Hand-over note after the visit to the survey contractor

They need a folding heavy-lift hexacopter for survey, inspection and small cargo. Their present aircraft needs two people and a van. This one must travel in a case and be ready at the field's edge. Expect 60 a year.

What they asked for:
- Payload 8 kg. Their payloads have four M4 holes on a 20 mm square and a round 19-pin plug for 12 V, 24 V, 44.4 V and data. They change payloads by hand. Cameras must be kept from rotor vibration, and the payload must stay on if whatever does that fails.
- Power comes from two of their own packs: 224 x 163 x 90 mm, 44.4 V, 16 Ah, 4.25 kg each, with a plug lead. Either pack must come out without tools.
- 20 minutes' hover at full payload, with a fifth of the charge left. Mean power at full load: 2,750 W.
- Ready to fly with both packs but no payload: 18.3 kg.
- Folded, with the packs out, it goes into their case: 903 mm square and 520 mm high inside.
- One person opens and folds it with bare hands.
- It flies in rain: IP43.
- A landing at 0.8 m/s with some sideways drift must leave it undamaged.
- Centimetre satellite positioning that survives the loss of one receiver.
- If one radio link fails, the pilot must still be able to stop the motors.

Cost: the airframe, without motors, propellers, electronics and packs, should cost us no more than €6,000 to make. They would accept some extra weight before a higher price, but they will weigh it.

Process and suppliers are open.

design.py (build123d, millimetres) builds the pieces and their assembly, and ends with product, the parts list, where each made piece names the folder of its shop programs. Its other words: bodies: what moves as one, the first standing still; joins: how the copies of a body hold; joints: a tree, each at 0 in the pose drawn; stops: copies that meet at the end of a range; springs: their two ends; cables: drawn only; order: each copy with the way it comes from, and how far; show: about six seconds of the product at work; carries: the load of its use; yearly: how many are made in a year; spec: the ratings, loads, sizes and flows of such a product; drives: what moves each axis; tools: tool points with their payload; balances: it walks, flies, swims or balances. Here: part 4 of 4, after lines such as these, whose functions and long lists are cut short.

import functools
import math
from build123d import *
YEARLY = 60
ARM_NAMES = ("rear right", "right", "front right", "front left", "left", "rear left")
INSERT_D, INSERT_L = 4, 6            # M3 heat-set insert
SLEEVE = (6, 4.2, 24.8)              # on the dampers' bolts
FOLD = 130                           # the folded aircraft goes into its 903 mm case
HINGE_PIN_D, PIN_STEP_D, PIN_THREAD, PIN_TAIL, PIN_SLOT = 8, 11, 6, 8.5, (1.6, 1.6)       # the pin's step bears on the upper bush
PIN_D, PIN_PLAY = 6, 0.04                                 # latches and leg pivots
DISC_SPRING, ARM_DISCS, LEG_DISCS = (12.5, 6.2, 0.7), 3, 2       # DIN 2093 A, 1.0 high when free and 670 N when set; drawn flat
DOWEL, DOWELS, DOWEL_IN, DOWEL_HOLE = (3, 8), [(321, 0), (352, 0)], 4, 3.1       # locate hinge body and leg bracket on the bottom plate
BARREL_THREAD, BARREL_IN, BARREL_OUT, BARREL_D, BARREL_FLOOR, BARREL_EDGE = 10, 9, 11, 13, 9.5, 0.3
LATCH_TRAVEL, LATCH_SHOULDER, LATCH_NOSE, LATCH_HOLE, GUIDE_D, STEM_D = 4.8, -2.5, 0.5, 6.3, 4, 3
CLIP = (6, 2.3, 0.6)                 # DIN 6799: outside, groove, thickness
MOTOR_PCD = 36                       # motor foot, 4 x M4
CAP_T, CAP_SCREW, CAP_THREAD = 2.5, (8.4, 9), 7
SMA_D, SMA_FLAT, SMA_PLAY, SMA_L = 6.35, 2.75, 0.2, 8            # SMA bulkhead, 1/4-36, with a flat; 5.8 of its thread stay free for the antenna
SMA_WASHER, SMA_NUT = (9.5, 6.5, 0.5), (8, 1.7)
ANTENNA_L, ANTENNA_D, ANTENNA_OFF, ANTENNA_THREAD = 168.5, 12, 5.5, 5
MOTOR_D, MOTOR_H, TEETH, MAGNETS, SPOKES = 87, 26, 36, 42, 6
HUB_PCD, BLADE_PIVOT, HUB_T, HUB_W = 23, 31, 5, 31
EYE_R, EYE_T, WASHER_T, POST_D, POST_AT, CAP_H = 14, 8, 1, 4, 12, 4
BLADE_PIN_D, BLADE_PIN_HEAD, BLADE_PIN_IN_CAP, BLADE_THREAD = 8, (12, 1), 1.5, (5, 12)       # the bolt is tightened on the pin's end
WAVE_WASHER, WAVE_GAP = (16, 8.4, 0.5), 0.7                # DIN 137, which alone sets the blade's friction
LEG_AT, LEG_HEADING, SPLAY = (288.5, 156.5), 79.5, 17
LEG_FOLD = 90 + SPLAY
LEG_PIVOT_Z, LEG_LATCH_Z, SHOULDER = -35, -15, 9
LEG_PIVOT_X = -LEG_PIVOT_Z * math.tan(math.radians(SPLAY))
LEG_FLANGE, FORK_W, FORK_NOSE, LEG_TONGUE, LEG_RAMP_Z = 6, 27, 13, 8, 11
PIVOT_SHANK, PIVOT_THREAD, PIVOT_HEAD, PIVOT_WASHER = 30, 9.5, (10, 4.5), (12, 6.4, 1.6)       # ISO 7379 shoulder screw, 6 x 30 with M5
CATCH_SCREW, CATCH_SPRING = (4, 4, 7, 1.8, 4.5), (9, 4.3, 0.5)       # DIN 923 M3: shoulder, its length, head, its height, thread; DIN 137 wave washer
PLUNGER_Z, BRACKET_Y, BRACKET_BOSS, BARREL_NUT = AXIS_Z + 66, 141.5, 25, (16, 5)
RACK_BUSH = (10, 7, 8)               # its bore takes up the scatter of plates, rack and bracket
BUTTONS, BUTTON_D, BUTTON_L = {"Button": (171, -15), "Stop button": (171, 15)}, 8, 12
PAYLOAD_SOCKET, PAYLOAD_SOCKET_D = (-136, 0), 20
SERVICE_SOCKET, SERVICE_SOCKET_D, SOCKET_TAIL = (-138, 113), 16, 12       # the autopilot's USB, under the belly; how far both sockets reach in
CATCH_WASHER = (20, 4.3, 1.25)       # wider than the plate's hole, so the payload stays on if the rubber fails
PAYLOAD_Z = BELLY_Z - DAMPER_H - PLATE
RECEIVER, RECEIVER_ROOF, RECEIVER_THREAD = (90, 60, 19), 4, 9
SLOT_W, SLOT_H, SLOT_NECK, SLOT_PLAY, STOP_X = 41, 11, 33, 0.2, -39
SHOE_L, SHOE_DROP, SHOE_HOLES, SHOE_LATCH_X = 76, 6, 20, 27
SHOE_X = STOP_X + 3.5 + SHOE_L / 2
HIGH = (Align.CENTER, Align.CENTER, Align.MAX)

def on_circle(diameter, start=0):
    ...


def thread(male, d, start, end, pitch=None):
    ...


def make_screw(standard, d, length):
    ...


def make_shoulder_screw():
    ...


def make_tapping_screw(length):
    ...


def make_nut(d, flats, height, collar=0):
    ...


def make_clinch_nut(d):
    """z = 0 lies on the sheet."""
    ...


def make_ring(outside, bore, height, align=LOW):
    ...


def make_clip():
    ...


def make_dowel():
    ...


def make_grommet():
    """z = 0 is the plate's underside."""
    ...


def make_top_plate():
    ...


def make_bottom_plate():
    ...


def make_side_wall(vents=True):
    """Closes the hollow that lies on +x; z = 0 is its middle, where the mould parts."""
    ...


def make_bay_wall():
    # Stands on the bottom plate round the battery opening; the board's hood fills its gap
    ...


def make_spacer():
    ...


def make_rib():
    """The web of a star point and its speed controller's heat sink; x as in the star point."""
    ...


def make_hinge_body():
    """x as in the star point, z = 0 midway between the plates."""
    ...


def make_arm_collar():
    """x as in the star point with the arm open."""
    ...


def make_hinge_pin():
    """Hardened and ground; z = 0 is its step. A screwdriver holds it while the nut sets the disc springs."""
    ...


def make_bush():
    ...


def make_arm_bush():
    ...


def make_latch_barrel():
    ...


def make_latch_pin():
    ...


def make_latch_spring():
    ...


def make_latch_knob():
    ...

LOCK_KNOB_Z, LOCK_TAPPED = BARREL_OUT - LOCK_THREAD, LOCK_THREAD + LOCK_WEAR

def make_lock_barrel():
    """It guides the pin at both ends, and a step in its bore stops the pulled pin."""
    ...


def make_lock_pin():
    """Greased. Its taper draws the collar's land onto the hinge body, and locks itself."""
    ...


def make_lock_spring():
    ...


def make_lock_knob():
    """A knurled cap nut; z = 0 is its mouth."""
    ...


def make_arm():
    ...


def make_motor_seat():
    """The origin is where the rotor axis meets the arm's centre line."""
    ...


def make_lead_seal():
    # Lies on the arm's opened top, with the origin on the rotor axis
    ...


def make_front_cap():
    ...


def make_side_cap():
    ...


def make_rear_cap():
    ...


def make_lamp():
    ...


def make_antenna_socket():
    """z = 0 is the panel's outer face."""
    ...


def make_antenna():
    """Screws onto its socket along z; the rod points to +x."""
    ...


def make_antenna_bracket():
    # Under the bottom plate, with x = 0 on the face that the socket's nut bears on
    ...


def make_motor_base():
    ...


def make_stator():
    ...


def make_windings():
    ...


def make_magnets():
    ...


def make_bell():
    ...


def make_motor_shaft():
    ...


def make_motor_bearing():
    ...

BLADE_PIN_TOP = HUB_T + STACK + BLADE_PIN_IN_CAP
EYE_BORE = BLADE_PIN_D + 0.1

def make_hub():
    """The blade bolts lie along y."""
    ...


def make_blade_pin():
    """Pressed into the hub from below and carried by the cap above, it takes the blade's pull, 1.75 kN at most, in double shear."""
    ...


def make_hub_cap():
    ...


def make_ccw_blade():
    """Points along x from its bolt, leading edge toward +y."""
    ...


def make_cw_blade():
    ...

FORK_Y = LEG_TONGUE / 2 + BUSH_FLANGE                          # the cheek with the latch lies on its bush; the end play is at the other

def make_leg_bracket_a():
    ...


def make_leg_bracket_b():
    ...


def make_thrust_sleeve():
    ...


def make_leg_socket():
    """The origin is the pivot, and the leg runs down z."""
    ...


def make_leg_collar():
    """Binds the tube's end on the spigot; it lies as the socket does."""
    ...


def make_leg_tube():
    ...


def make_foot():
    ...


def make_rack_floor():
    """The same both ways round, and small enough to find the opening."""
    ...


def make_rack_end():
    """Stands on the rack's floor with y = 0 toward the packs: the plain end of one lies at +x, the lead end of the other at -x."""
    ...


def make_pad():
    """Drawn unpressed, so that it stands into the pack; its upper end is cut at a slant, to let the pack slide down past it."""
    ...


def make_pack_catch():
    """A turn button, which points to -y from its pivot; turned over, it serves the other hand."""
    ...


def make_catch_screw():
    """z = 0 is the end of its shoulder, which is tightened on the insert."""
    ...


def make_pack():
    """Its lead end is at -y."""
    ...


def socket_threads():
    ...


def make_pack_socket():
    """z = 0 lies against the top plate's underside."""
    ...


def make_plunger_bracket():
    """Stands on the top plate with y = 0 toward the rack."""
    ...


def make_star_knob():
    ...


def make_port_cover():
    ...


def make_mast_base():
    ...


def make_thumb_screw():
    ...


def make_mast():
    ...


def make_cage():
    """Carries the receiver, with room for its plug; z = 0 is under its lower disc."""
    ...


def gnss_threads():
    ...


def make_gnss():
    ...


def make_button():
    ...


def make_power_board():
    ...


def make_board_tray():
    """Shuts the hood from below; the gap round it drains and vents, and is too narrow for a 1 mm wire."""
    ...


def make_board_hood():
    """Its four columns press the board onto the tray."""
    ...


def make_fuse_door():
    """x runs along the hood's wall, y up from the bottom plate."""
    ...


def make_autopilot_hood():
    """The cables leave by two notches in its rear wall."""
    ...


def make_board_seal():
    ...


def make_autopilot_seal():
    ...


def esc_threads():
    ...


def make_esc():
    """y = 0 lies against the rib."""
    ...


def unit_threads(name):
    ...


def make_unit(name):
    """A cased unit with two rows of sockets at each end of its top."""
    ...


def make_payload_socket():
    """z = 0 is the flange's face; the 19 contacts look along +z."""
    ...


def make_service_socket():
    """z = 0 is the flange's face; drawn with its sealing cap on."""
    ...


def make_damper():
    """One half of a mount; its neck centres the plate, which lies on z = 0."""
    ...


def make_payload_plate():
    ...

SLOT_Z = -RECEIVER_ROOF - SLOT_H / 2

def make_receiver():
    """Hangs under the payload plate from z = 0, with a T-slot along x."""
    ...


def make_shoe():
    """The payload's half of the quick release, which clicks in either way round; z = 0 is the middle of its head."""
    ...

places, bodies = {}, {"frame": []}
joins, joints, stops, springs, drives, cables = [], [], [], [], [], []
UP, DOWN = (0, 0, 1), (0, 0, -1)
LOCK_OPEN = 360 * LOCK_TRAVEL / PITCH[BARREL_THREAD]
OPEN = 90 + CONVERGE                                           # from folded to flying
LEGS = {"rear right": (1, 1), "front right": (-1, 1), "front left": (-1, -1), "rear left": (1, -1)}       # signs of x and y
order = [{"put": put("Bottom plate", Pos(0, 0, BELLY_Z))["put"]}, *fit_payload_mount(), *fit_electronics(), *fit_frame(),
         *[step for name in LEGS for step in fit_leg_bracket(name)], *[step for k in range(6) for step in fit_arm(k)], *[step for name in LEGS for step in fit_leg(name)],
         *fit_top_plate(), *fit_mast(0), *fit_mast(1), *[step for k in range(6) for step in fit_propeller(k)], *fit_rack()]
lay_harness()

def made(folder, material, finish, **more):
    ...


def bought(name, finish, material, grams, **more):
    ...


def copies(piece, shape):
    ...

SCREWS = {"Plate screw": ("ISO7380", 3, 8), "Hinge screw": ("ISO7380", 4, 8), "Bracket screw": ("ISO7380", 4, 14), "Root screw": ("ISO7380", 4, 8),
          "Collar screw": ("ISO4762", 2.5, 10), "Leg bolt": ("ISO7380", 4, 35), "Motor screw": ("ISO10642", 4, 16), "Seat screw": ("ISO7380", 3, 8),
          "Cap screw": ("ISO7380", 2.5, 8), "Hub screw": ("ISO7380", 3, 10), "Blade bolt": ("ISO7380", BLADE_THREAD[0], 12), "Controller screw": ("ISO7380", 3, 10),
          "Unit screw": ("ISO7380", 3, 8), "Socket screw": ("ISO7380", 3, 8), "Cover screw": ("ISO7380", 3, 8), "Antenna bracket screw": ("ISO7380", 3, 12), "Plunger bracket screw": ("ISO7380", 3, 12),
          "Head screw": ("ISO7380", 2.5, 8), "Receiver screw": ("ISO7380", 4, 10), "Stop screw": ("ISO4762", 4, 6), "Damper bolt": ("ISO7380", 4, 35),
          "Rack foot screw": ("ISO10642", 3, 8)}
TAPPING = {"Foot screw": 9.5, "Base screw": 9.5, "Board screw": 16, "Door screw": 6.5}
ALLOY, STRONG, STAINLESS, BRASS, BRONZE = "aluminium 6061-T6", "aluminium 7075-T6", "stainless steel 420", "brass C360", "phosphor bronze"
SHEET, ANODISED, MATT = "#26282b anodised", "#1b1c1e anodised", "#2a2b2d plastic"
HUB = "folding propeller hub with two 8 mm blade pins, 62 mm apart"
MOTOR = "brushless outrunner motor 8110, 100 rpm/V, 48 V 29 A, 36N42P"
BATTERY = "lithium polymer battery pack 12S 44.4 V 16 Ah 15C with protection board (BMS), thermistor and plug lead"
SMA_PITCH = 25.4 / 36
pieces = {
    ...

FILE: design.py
    "Lock pin": made("lock_pin", STAINLESS, "stainless steel"),
    "Lock spring": made("lock_spring", "stainless steel 304", "stainless steel"),
    "Lock knob": made("lock_knob", BRASS, "brass", threads=[thread(False, BARREL_THREAD, (0, 0, 0), (0, 0, LOCK_TAPPED))]),
    "Arm": made("arm", "aluminium 6063-T6", "#26282b paint"),
    "Motor seat": made("motor_seat", ALLOY, ANODISED),
    "Lead seal": made("lead_seal", "foam", "black foam"),
    "Front cap": made("front_cap", "PA12", MATT),
    "Side cap": made("side_cap", "PA12", MATT),
    "Rear cap": made("rear_cap", "PA12", MATT),
    **{f"Leg bracket {hand}": made(f"leg_bracket_{hand.lower()}", STRONG, ANODISED,
                                   threads=[thread(False, 10, (LEG_PIVOT_X, -FORK_W / 2, LEG_LATCH_Z), (LEG_PIVOT_X, -FORK_Y, LEG_LATCH_Z))]) for hand in "AB"},
    "Leg socket": made("leg_socket", STRONG, ANODISED),
    "Leg collar": made("leg_collar", STRONG, ANODISED),
    "Leg tube": made("leg_tube", STRONG, "#1f2022 paint"),
    "Foot": made("foot", "rubber EPDM", "black rubber"),
    "Rack floor": made("rack_floor", STRONG, SHEET),
    "Rack end": made("rack_end", "PA12", MATT),
    "Pack catch": made("pack_catch", ALLOY, ANODISED),
    "Plunger bracket": made("plunger_bracket", "PA12", MATT),
    "Star knob": made("star_knob", "PA12", MATT),
    "Port cover": made("port_cover", "PA12", MATT),
    "Mast base": made("mast_base", "PA12", MATT),
    "Mast": made("mast", STRONG, ANODISED),
    "Receiver cage": made("receiver_cage", "PA12", MATT),
    "Antenna bracket": made("antenna_bracket", "PA12", MATT),
    "Power board": made("power_board", "FR4", "black plastic"),
    "Board tray": made("board_tray", "PA12", MATT),
    "Board hood": made("board_hood", "PA12", MATT),
    "Fuse door": made("fuse_door", "PA12", MATT),
    "Board seal": made("board_seal", "foam", "black foam"),
    "Autopilot hood": made("autopilot_hood", "PA12", MATT),
    "Autopilot seal": made("autopilot_seal", "foam", "black foam"),
    "Payload plate": made("payload_plate", STRONG, SHEET),

    "Receiver": made("receiver", ALLOY, ANODISED, threads=[thread(False, 10, (SHOE_LATCH_X, RECEIVER[1] / 2, SLOT_Z), (SHOE_LATCH_X, SLOT_W / 2, SLOT_Z))]),
    "Payload shoe": made("payload_shoe", ALLOY, ANODISED),
    "Motor base": bought(MOTOR, ANODISED, "aluminium", 38, threads=[thread(False, 4, (x, y, 0), (x, y, 7)) for x, y in on_circle(MOTOR_PCD)]),
    "Motor stator": bought(MOTOR, "#3a1c20 paint", "steel", 84),
    "Motor windings": bought(MOTOR, "#963f36 enamel paint", "copper", 54),
    "Motor bearing": bought(MOTOR, "steel", "steel", 10),
    "Motor bell": bought(MOTOR, ANODISED, "aluminium", 38, threads=[thread(False, 3, (x, y, MOTOR_H), (x, y, 19)) for x, y in on_circle(HUB_PCD, 45)]),
    "Motor magnets": bought(MOTOR, "nickel", "steel", 22),
    "Motor shaft": bought(MOTOR, "steel", "steel", 16),
    "Propeller hub": bought(HUB, ANODISED, "aluminium", 31),
    "Blade pin": bought(HUB, "steel", "steel", 6, threads=[thread(False, BLADE_THREAD[0], (0, 0, BLADE_PIN_TOP), (0, 0, BLADE_PIN_TOP - BLADE_THREAD[1]))]),
    "Hub cap": bought("folding propeller hub cap", ANODISED, "aluminium", 13),
    "Blade washer": bought("acetal thrust washer 8.1 x 19 x 1", "black plastic", "acetal", 0.3),
    "CW blade": bought("carbon propeller blade 29.2 x 9.2 in, clockwise", "#1d1e20 plastic", "carbon fibre", 54),
    "CCW blade": bought("carbon propeller blade 29.2 x 9.2 in, anticlockwise", "#1d1e20 plastic", "carbon fibre", 54),
    "Speed controller": bought("brushless speed controller (ESC) 52 V 60 A with opto-isolated input, sealed", ANODISED, "aluminium", 74, threads=esc_threads()),
    "Battery pack": bought(BATTERY, "#202124 plastic", "ABS", 4250),
    "Pack pad": bought("self-adhesive EPDM foam strip 14 x 6, 70 long", "black foam", "foam", 0.9),
    "Rack bush": bought("plain bronze bush 7 x 10 x 8", "bronze", "bronze", 2.8),
    "Pack socket": bought("anti-spark panel socket with solder cups, 2 poles, 110 A, 180 A peak", "#e8b730 plastic", "PA6", 22, threads=socket_threads()),
    "Autopilot": bought("autopilot module 5 V 3 W with two supply inputs, USB, a failsafe output processor, three IMUs, compass, barometer, buzzer and ADS-B receiver", "#e8731c plastic", "ABS", 75, threads=unit_threads("Autopilot")),
    "Video radio": bought("radio module 2.4 GHz 12 V 4 W with Ethernet video input, sealed IP65", ANODISED, "aluminium", 68, threads=unit_threads("Video radio")),
    "Telemetry radio": bought("radio module 900 MHz 5 V 4 W, sealed IP65", "aluminium", "aluminium", 25, threads=unit_threads("Telemetry radio")),
    "Payload converter": bought("DC-DC converter module 48 V to 24 V 3 A, sealed IP65", "aluminium", "aluminium", 42, threads=unit_threads("Payload converter")),
    "Payload socket": bought("circular panel connector, 19 pins, M20 x 1, sealed IP67", "nickel", "brass", 26, threads=[thread(True, 20, (0, 0, 0), (0, 0, -SOCKET_TAIL), 1)]),
    "Payload socket nut": bought("panel nut M20 x 1", "nickel", "brass", 5, threads=[thread(False, 20, (0, 0, 0), (0, 0, 3), 1)]),
    "Service socket": bought("USB-C panel socket M16 x 1 with screw cap, sealed IP67", "black plastic", "PA6", 8, threads=[thread(True, SERVICE_SOCKET_D, (0, 0, 0), (0, 0, -SOCKET_TAIL), 1)]),
    "Service socket nut": bought("panel nut M16 x 1", "black plastic", "PA6", 1, threads=[thread(False, SERVICE_SOCKET_D, (0, 0, 0), (0, 0, 3), 1)]),
    "Satellite receiver": bought("RTK GNSS receiver 5 V 1 W, CAN", "#3a3c3f plastic", "ABS", 49, threads=gnss_threads()),
    "Antenna": bought("rod antenna 175 mm with SMA knuckle", "black plastic", "TPE", 18, threads=[thread(False, SMA_D, (0, 0, 0), (0, 0, ANTENNA_THREAD), SMA_PITCH)]),
    "Antenna socket": bought("SMA bulkhead socket", "gold", "brass", 3, threads=[thread(True, SMA_D, (0, 0, -CAP_T), (0, 0, SMA_L), SMA_PITCH)]),
    "Antenna washer": bought("SMA lock washer 6.5 x 9.5 x 0.5", "gold", "brass", 0.15),
    "Antenna nut": bought("SMA panel nut 1/4-36", "gold", "brass", 0.4, threads=[thread(False, SMA_D, (0, 0, 0), (0, 0, SMA_NUT[1]), SMA_PITCH)]),
    "Grommet": bought("rubber grommet, 3 mm bore, for a 6 mm hole in 2 mm plate", "black rubber", "rubber EPDM", 0.3),
    "Pivot screw": bought("shoulder screw ISO 7379, 6 x 30, M5, class 12.9", "blackened steel", "steel", 10,
                          threads=[thread(True, 5, (0, 0, -PIVOT_SHANK), (0, 0, -PIVOT_SHANK - PIVOT_THREAD))]),
    "Disc spring": bought("disc spring washer DIN 2093 A 12.5 x 6.2 x 0.7", "blackened steel", "spring steel", 0.5),
    "Red lamp": bought("LED lamp 10 mm red 12 V 1 W", "#ff3448 plastic", "PC", 3),
    "Green lamp": bought("LED lamp 10 mm green 12 V 1 W", "#2bd45a plastic", "PC", 3),
    **{name: bought(f"sealed push button switch M8, 24 V 0.5 A, {kind}", "black plastic", "PA6", 4, threads=[thread(True, BUTTON_D, (0, 0, 0), (0, 0, -9), 0.75)])
       for name, kind in zip(BUTTONS, ("momentary, normally open", "latching, normally open"))},
    "Damper": bought("silicone gel bush 20 x 11.4 with neck, 12 N/mm", "#55585c rubber", "silicone", 3),
    "Spacer sleeve": bought("aluminium spacer sleeve 6 x 4.2 x 24.8", "aluminium", "aluminium", 1),
    "Catch washer": bought("large washer 4.3 x 20 x 1.25", "stainless steel", "stainless steel", 3),
    "Thumb screw": bought("star thumb screw M3 x 8", "black plastic", "PA6", 1.5, threads=[thread(True, 3, (0, 0, 0), (0, 0, -8))]),
    "Catch screw": bought("shoulder screw DIN 923 M3, 4 x 4", "blackened steel", "stainless steel", 1.1, threads=[thread(True, 3, (0, 0, 0), (0, 0, -CATCH_SCREW[4]))]),
    "Catch spring": {"bought": f"DIN137 M{CATCH_SCREW[0]}"},
    "Barrel nut": {"bought": "ISO4035 M10x1"},
    "Button nut": {"bought": "ISO4035 M8x0.75"},
    "Root nut": {"bought": "CLINCH M4", "finish": "stainless steel"},
    "Cover nut": {"bought": "CLINCH M3", "finish": "stainless steel"},
    "Cross nut": {"bought": "ISO10511 M4"},
    "Hinge nut": {"bought": f"ISO10511 M{PIN_THREAD}", "finish": "stainless steel"},
    "Wave washer": {"bought": f"DIN137 M{BLADE_PIN_D}"},
    "Dowel": {"bought": f"ISO2338 {DOWEL[0]}x{DOWEL[1]}"},
    "Pivot washer": {"bought": f"ISO7089 M{PIN_D}", "finish": "blackened steel"},
    "Pivot nut": {"bought": "ISO10511 M5", "finish": "blackened steel"},
    "Lock clip": {"bought": f"DIN6799 {CLIP[1]}", "finish": "stainless steel"},
    "Lock nut": {"bought": "ISO10511 M3"},
    "Insert": {"bought": "INSERT M3x6"},
    "Short insert": {"bought": "INSERT M3x4"},
    **{name: {"bought": f"TAPPING 2.9x{length}", "finish": "stainless steel"} for name, length in TAPPING.items()},
    **{name: {"bought": f"{standard} M{d}x{length}", "finish": "stainless steel"} for name, (standard, d, length) in SCREWS.items()}}


def screws(piece):
    return copies(piece, make_screw(*SCREWS[piece]) if piece in SCREWS else make_tapping_screw(TAPPING[piece]))


def all_at(value, *patterns):
    return {pattern.format(name): value for pattern in patterns for name in ARM_NAMES}


LEG_LATCHES = [f"{name} leg latch" for name in LEGS]
show = [{"move": all_at(OPEN, "{} blade 1", "{} blade 2"), "seconds": 0.8},
        {"move": all_at(1440, "{} rotor"), "light": True, "seconds": 2.4, "steady": True},
        {"move": {**all_at(0, "{} blade 1", "{} blade 2"), **all_at(LOCK_OPEN, "{} latch"), **dict.fromkeys(LEG_LATCHES, LATCH_TRAVEL)}, "seconds": 0.7},
        {"move": all_at(FOLD, "{} fold"), "seconds": 1.3},
        {"move": {f"{name} leg": LEG_FOLD for name, (x, y) in LEGS.items() if y > 0}, "seconds": 0.6},
        {"move": {f"{name} leg": LEG_FOLD - SPLAY for name, (x, y) in LEGS.items() if y < 0}, "seconds": 0.6}]       # these cross under the right legs

if __name__ == "__main__":
    assembly = Compound(children=[
        *copies("Bottom plate", make_bottom_plate()),  # Bottom plate
        *copies("Top plate", make_top_plate()),  # Top plate
        *copies("Side wall", make_side_wall()),  # Side wall
        *copies("Bay wall", make_bay_wall()),  # Bay wall
        *copies("Spacer", make_spacer()),  # Spacer
        *copies("Rib", make_rib()),  # Rib
        *copies("Hinge body", make_hinge_body()),  # Hinge body
        *copies("Arm collar", make_arm_collar()),  # Arm collar
        *copies("Hinge pin", make_hinge_pin()),  # Hinge pin
        *copies("Arm bush", make_arm_bush()),  # Arm bush
        *copies("Bush", make_bush()),  # Bush
        *copies("Thrust sleeve", make_thrust_sleeve()),  # Thrust sleeve
        *copies("Latch barrel", make_latch_barrel()),  # Latch barrel
        *copies("Latch pin", make_latch_pin()),  # Latch pin
        *copies("Latch spring", make_latch_spring()),  # Latch spring
        *copies("Latch knob", make_latch_knob()),  # Latch knob
        *copies("Lock barrel", make_lock_barrel()),  # Lock barrel
        *copies("Lock pin", make_lock_pin()),  # Lock pin
        *copies("Lock spring", make_lock_spring()),  # Lock spring
        *copies("Lock knob", make_lock_knob()),  # Lock knob
        *copies("Arm", make_arm()),  # Arm
        *copies("Motor seat", make_motor_seat()),  # Motor seat
        *copies("Lead seal", make_lead_seal()),  # Lead seal
        *copies("Front cap", make_front_cap()),  # Front cap
        *copies("Side cap", make_side_cap()),  # Side cap
        *copies("Rear cap", make_rear_cap()),  # Rear cap
        *copies("Leg bracket A", make_leg_bracket_a()),  # Leg bracket A
        *copies("Leg bracket B", make_leg_bracket_b()),  # Leg bracket B
        *copies("Leg socket", make_leg_socket()),  # Leg socket
        *copies("Leg collar", make_leg_collar()),  # Leg collar
        *copies("Leg tube", make_leg_tube()),  # Leg tube
        *copies("Foot", make_foot()),  # Foot
        *copies("Rack floor", make_rack_floor()),  # Rack floor
        *copies("Rack end", make_rack_end()),  # Rack end
        *copies("Pack catch", make_pack_catch()),  # Pack catch
        *copies("Plunger bracket", make_plunger_bracket()),  # Plunger bracket
        *copies("Star knob", make_star_knob()),  # Star knob
        *copies("Port cover", make_port_cover()),  # Port cover
        *copies("Mast base", make_mast_base()),  # Mast base
        *copies("Mast", make_mast()),  # Mast
        *copies("Receiver cage", make_cage()),  # Receiver cage
        *copies("Antenna bracket", make_antenna_bracket()),  # Antenna bracket
        *copies("Power board", make_power_board()),  # Power board
        *copies("Board tray", make_board_tray()),  # Board tray
        *copies("Board hood", make_board_hood()),  # Board hood
        *copies("Fuse door", make_fuse_door()),  # Fuse door
        *copies("Board seal", make_board_seal()),  # Board seal
        *copies("Autopilot hood", make_autopilot_hood()),  # Autopilot hood
        *copies("Autopilot seal", make_autopilot_seal()),  # Autopilot seal
        *copies("Payload plate", make_payload_plate()),  # Payload plate
        *copies("Receiver", make_receiver()),  # Receiver
        *copies("Payload shoe", make_shoe()),  # Payload shoe
        *copies("Motor base", make_motor_base()),  # Motor base
        *copies("Motor stator", make_stator()),  # Motor stator
        *copies("Motor windings", make_windings()),  # Motor windings
        *copies("Motor bearing", make_motor_bearing()),  # Motor bearing
        *copies("Motor bell", make_bell()),  # Motor bell
        *copies("Motor magnets", make_magnets()),  # Motor magnets
        *copies("Motor shaft", make_motor_shaft()),  # Motor shaft
        *copies("Propeller hub", make_hub()),  # Propeller hub
        *copies("Blade pin", make_blade_pin()),  # Blade pin
        *copies("Hub cap", make_hub_cap()),  # Hub cap
        *copies("Blade washer", make_ring(19, EYE_BORE, WASHER_T)),  # Blade washer
        *copies("Wave washer", make_ring(*WAVE_WASHER)),  # Wave washer
        *copies("CW blade", make_cw_blade()),  # CW blade
        *copies("CCW blade", make_ccw_blade()),  # CCW blade
        *copies("Speed controller", make_esc()),  # Speed controller
        *copies("Battery pack", make_pack()),  # Battery pack
        *copies("Pack pad", make_pad()),  # Pack pad
        *copies("Rack bush", make_ring(*RACK_BUSH, HIGH)),  # Rack bush
        *copies("Pack socket", make_pack_socket()),  # Pack socket
        *copies("Autopilot", make_unit("Autopilot")),  # Autopilot
        *copies("Video radio", make_unit("Video radio")),  # Video radio
        *copies("Telemetry radio", make_unit("Telemetry radio")),  # Telemetry radio
        *copies("Payload converter", make_unit("Payload converter")),  # Payload converter
        *copies("Payload socket", make_payload_socket()),  # Payload socket
        *copies("Payload socket nut", make_nut(PAYLOAD_SOCKET_D, 24, 3)),  # Payload socket nut
        *copies("Service socket", make_service_socket()),  # Service socket
        *copies("Service socket nut", make_nut(SERVICE_SOCKET_D, 19, 3)),  # Service socket nut
        *copies("Satellite receiver", make_gnss()),  # Satellite receiver
        *copies("Antenna", make_antenna()),  # Antenna
        *copies("Antenna socket", make_antenna_socket()),  # Antenna socket
        *copies("Antenna washer", make_ring(*SMA_WASHER)),  # Antenna washer
        *copies("Antenna nut", make_nut(SMA_D, *SMA_NUT)),  # Antenna nut
        *copies("Grommet", make_grommet()),  # Grommet
        *copies("Pivot screw", make_shoulder_screw()),  # Pivot screw
        *copies("Disc spring", make_ring(*DISC_SPRING)),  # Disc spring
        *copies("Red lamp", make_lamp()),  # Red lamp
        *copies("Green lamp", make_lamp()),  # Green lamp
        *copies("Button", make_button()),  # Button
        *copies("Stop button", make_button()),  # Stop button
        *copies("Damper", make_damper()),  # Damper
        *copies("Spacer sleeve", make_ring(*SLEEVE)),  # Spacer sleeve
        *copies("Catch washer", make_ring(*CATCH_WASHER)),  # Catch washer
        *copies("Thumb screw", make_thumb_screw()),  # Thumb screw
        *copies("Catch screw", make_catch_screw()),  # Catch screw
        *copies("Catch spring", make_ring(*CATCH_SPRING)),  # Catch spring
        *copies("Barrel nut", make_nut(BARREL_THREAD, *BARREL_NUT)),  # Barrel nut
        *copies("Button nut", make_nut(8, 13, 4)),  # Button nut
        *copies("Root nut", make_clinch_nut(4)),  # Root nut
        *copies("Cover nut", make_clinch_nut(3)),  # Cover nut
        *copies("Cross nut", make_nut(4, 7, 3.2, 1.8)),  # Cross nut
        *copies("Hinge nut", make_nut(PIN_THREAD, 10, 5.2, 1.8)),  # Hinge nut
        *copies("Dowel", make_dowel()),  # Dowel
        *copies("Pivot washer", make_ring(*PIVOT_WASHER)),  # Pivot washer
        *copies("Pivot nut", make_nut(5, 8, 4.7, 1.5)),  # Pivot nut
        *copies("Lock clip", make_clip()),  # Lock clip
        *copies("Lock nut", make_nut(3, 5.5, 2.4, 1.6)),  # Lock nut
        *copies("Insert", make_ring(INSERT_D, 3, INSERT_L, HIGH)),  # Insert
        *copies("Short insert", make_ring(INSERT_D, 3, 4, HIGH)),  # Short insert
        *screws("Foot screw"),  # Foot screw
        *screws("Base screw"),  # Base screw
        *screws("Plate screw"),  # Plate screw
        *screws("Hinge screw"),  # Hinge screw
        *screws("Bracket screw"),  # Bracket screw
        *screws("Root screw"),  # Root screw
        *screws("Collar screw"),  # Collar screw
        *screws("Leg bolt"),  # Leg bolt
        *screws("Motor screw"),  # Motor screw
        *screws("Seat screw"),  # Seat screw
        *screws("Cap screw"),  # Cap screw
        *screws("Hub screw"),  # Hub screw
        *screws("Blade bolt"),  # Blade bolt
        *screws("Controller screw"),  # Controller screw
        *screws("Board screw"),  # Board screw
        *screws("Door screw"),  # Door screw
        *screws("Unit screw"),  # Unit screw
        *screws("Socket screw"),  # Socket screw
        *screws("Cover screw"),  # Cover screw
        *screws("Antenna bracket screw"),  # Antenna bracket screw
        *screws("Plunger bracket screw"),  # Plunger bracket screw
        *screws("Head screw"),  # Head screw
        *screws("Receiver screw"),  # Receiver screw
        *screws("Stop screw"),  # Stop screw
        *screws("Damper bolt"),  # Damper bolt
        *screws("Rack foot screw"),  # Rack foot screw
    ])

product = {
    "name": "Folding heavy-lift hexacopter",
    "yearly": YEARLY,
    "balances": True,
    "pieces": pieces,
    "bodies": bodies,
    "joins": joins,                  # besides, threadlocker holds every screw in metal, the locks' barrels, and the latches' barrels and knobs
    "joints": joints,
    "stops": stops,
    "springs": springs,
    "drives": drives,
    "tools": [{"on": "Payload shoe-1", "at": [SHOE_X, 0, PAYLOAD_Z + SLOT_Z - SLOT_H / 2 - SHOE_DROP], "payload_kg": 8}],
    "carries": [{"on": ["Payload shoe-1"], "newtons": 80}],
    # Rails and what hangs on them:
    #   44.4 V: two packs in parallel, each with its own protection, through anti-spark sockets and 8 AWG leads, soldered at both ends, to the power board's shunts; 70 A mean at full load, 174 A peak.
    #     Six speed controllers, 60 A each, on 14 AWG pairs; each drives its motor (29 A peak) by three 16 AWG phase wires and needs no encoder or brake.
    #     The motors' supply has no fuse besides the packs' protection, as a blown one would drop the aircraft.
    #     Six blade fuses, 58 V and 1000 A breaking, one for each of the board's four converters, the 24 V payload converter and the payload socket's 48 V pins.
    #   5 V A and 5 V B, 3 A each: the autopilot's two inputs, each with one pack's digital monitor; from it the telemetry radio and both satellite receivers (CAN, inside the masts).
    #   12 V R, 3 A: the video radio alone.
    #   12 V L, 3 A: the payload socket, through a 3.15 A time-lag fuse, and four lamps (two-core cables), through a resettable one.
    #   24 V, 3 A, from the payload converter: the payload socket.
    #   Each voltage has its own family of latching plug.
    #   Signals: a twisted pair with a return of its own from the autopilot to each speed controller, a data cable to each radio, two to the payload socket,
    #     Ethernet from that socket to the video radio, USB to the service socket (settings, firmware and the card's logs), and coaxial cables to the five antennas.
    #   Stopping: no contact, plug or wire is common to the six motors' signals. Running motors are stopped from the pilot's handset, by either radio; the autopilot's
    #     output processor has its own watchdog, and a controller stops by itself when its signal ends. The pack plugs isolate everything.
    #   Both buttons are for the ground, with the rotors still. Each closes an input of the output processor, which reads them only while disarmed:
    #     the safety switch allows arming, and the stop button, latched, holds all six outputs off while the crew is at the aircraft. A broken lead stops nothing in flight.
    "cables": cables,
    "order": order,
    "show": show,
    # The body is open and drains; board and autopilot lie under hoods, the arms are stopped with foam, and the other units are sealed
    "spec": {"grams": 9800 + 2 * 4250, "volts": 44.4, "watts": 2750, "ip": 43,
             "mates": [["Motor seat-1", f"PCD {MOTOR_PCD}"]],
             "loads": [{"on": "Motor seat-1", "newtons": 74, "way": UP}]},
}
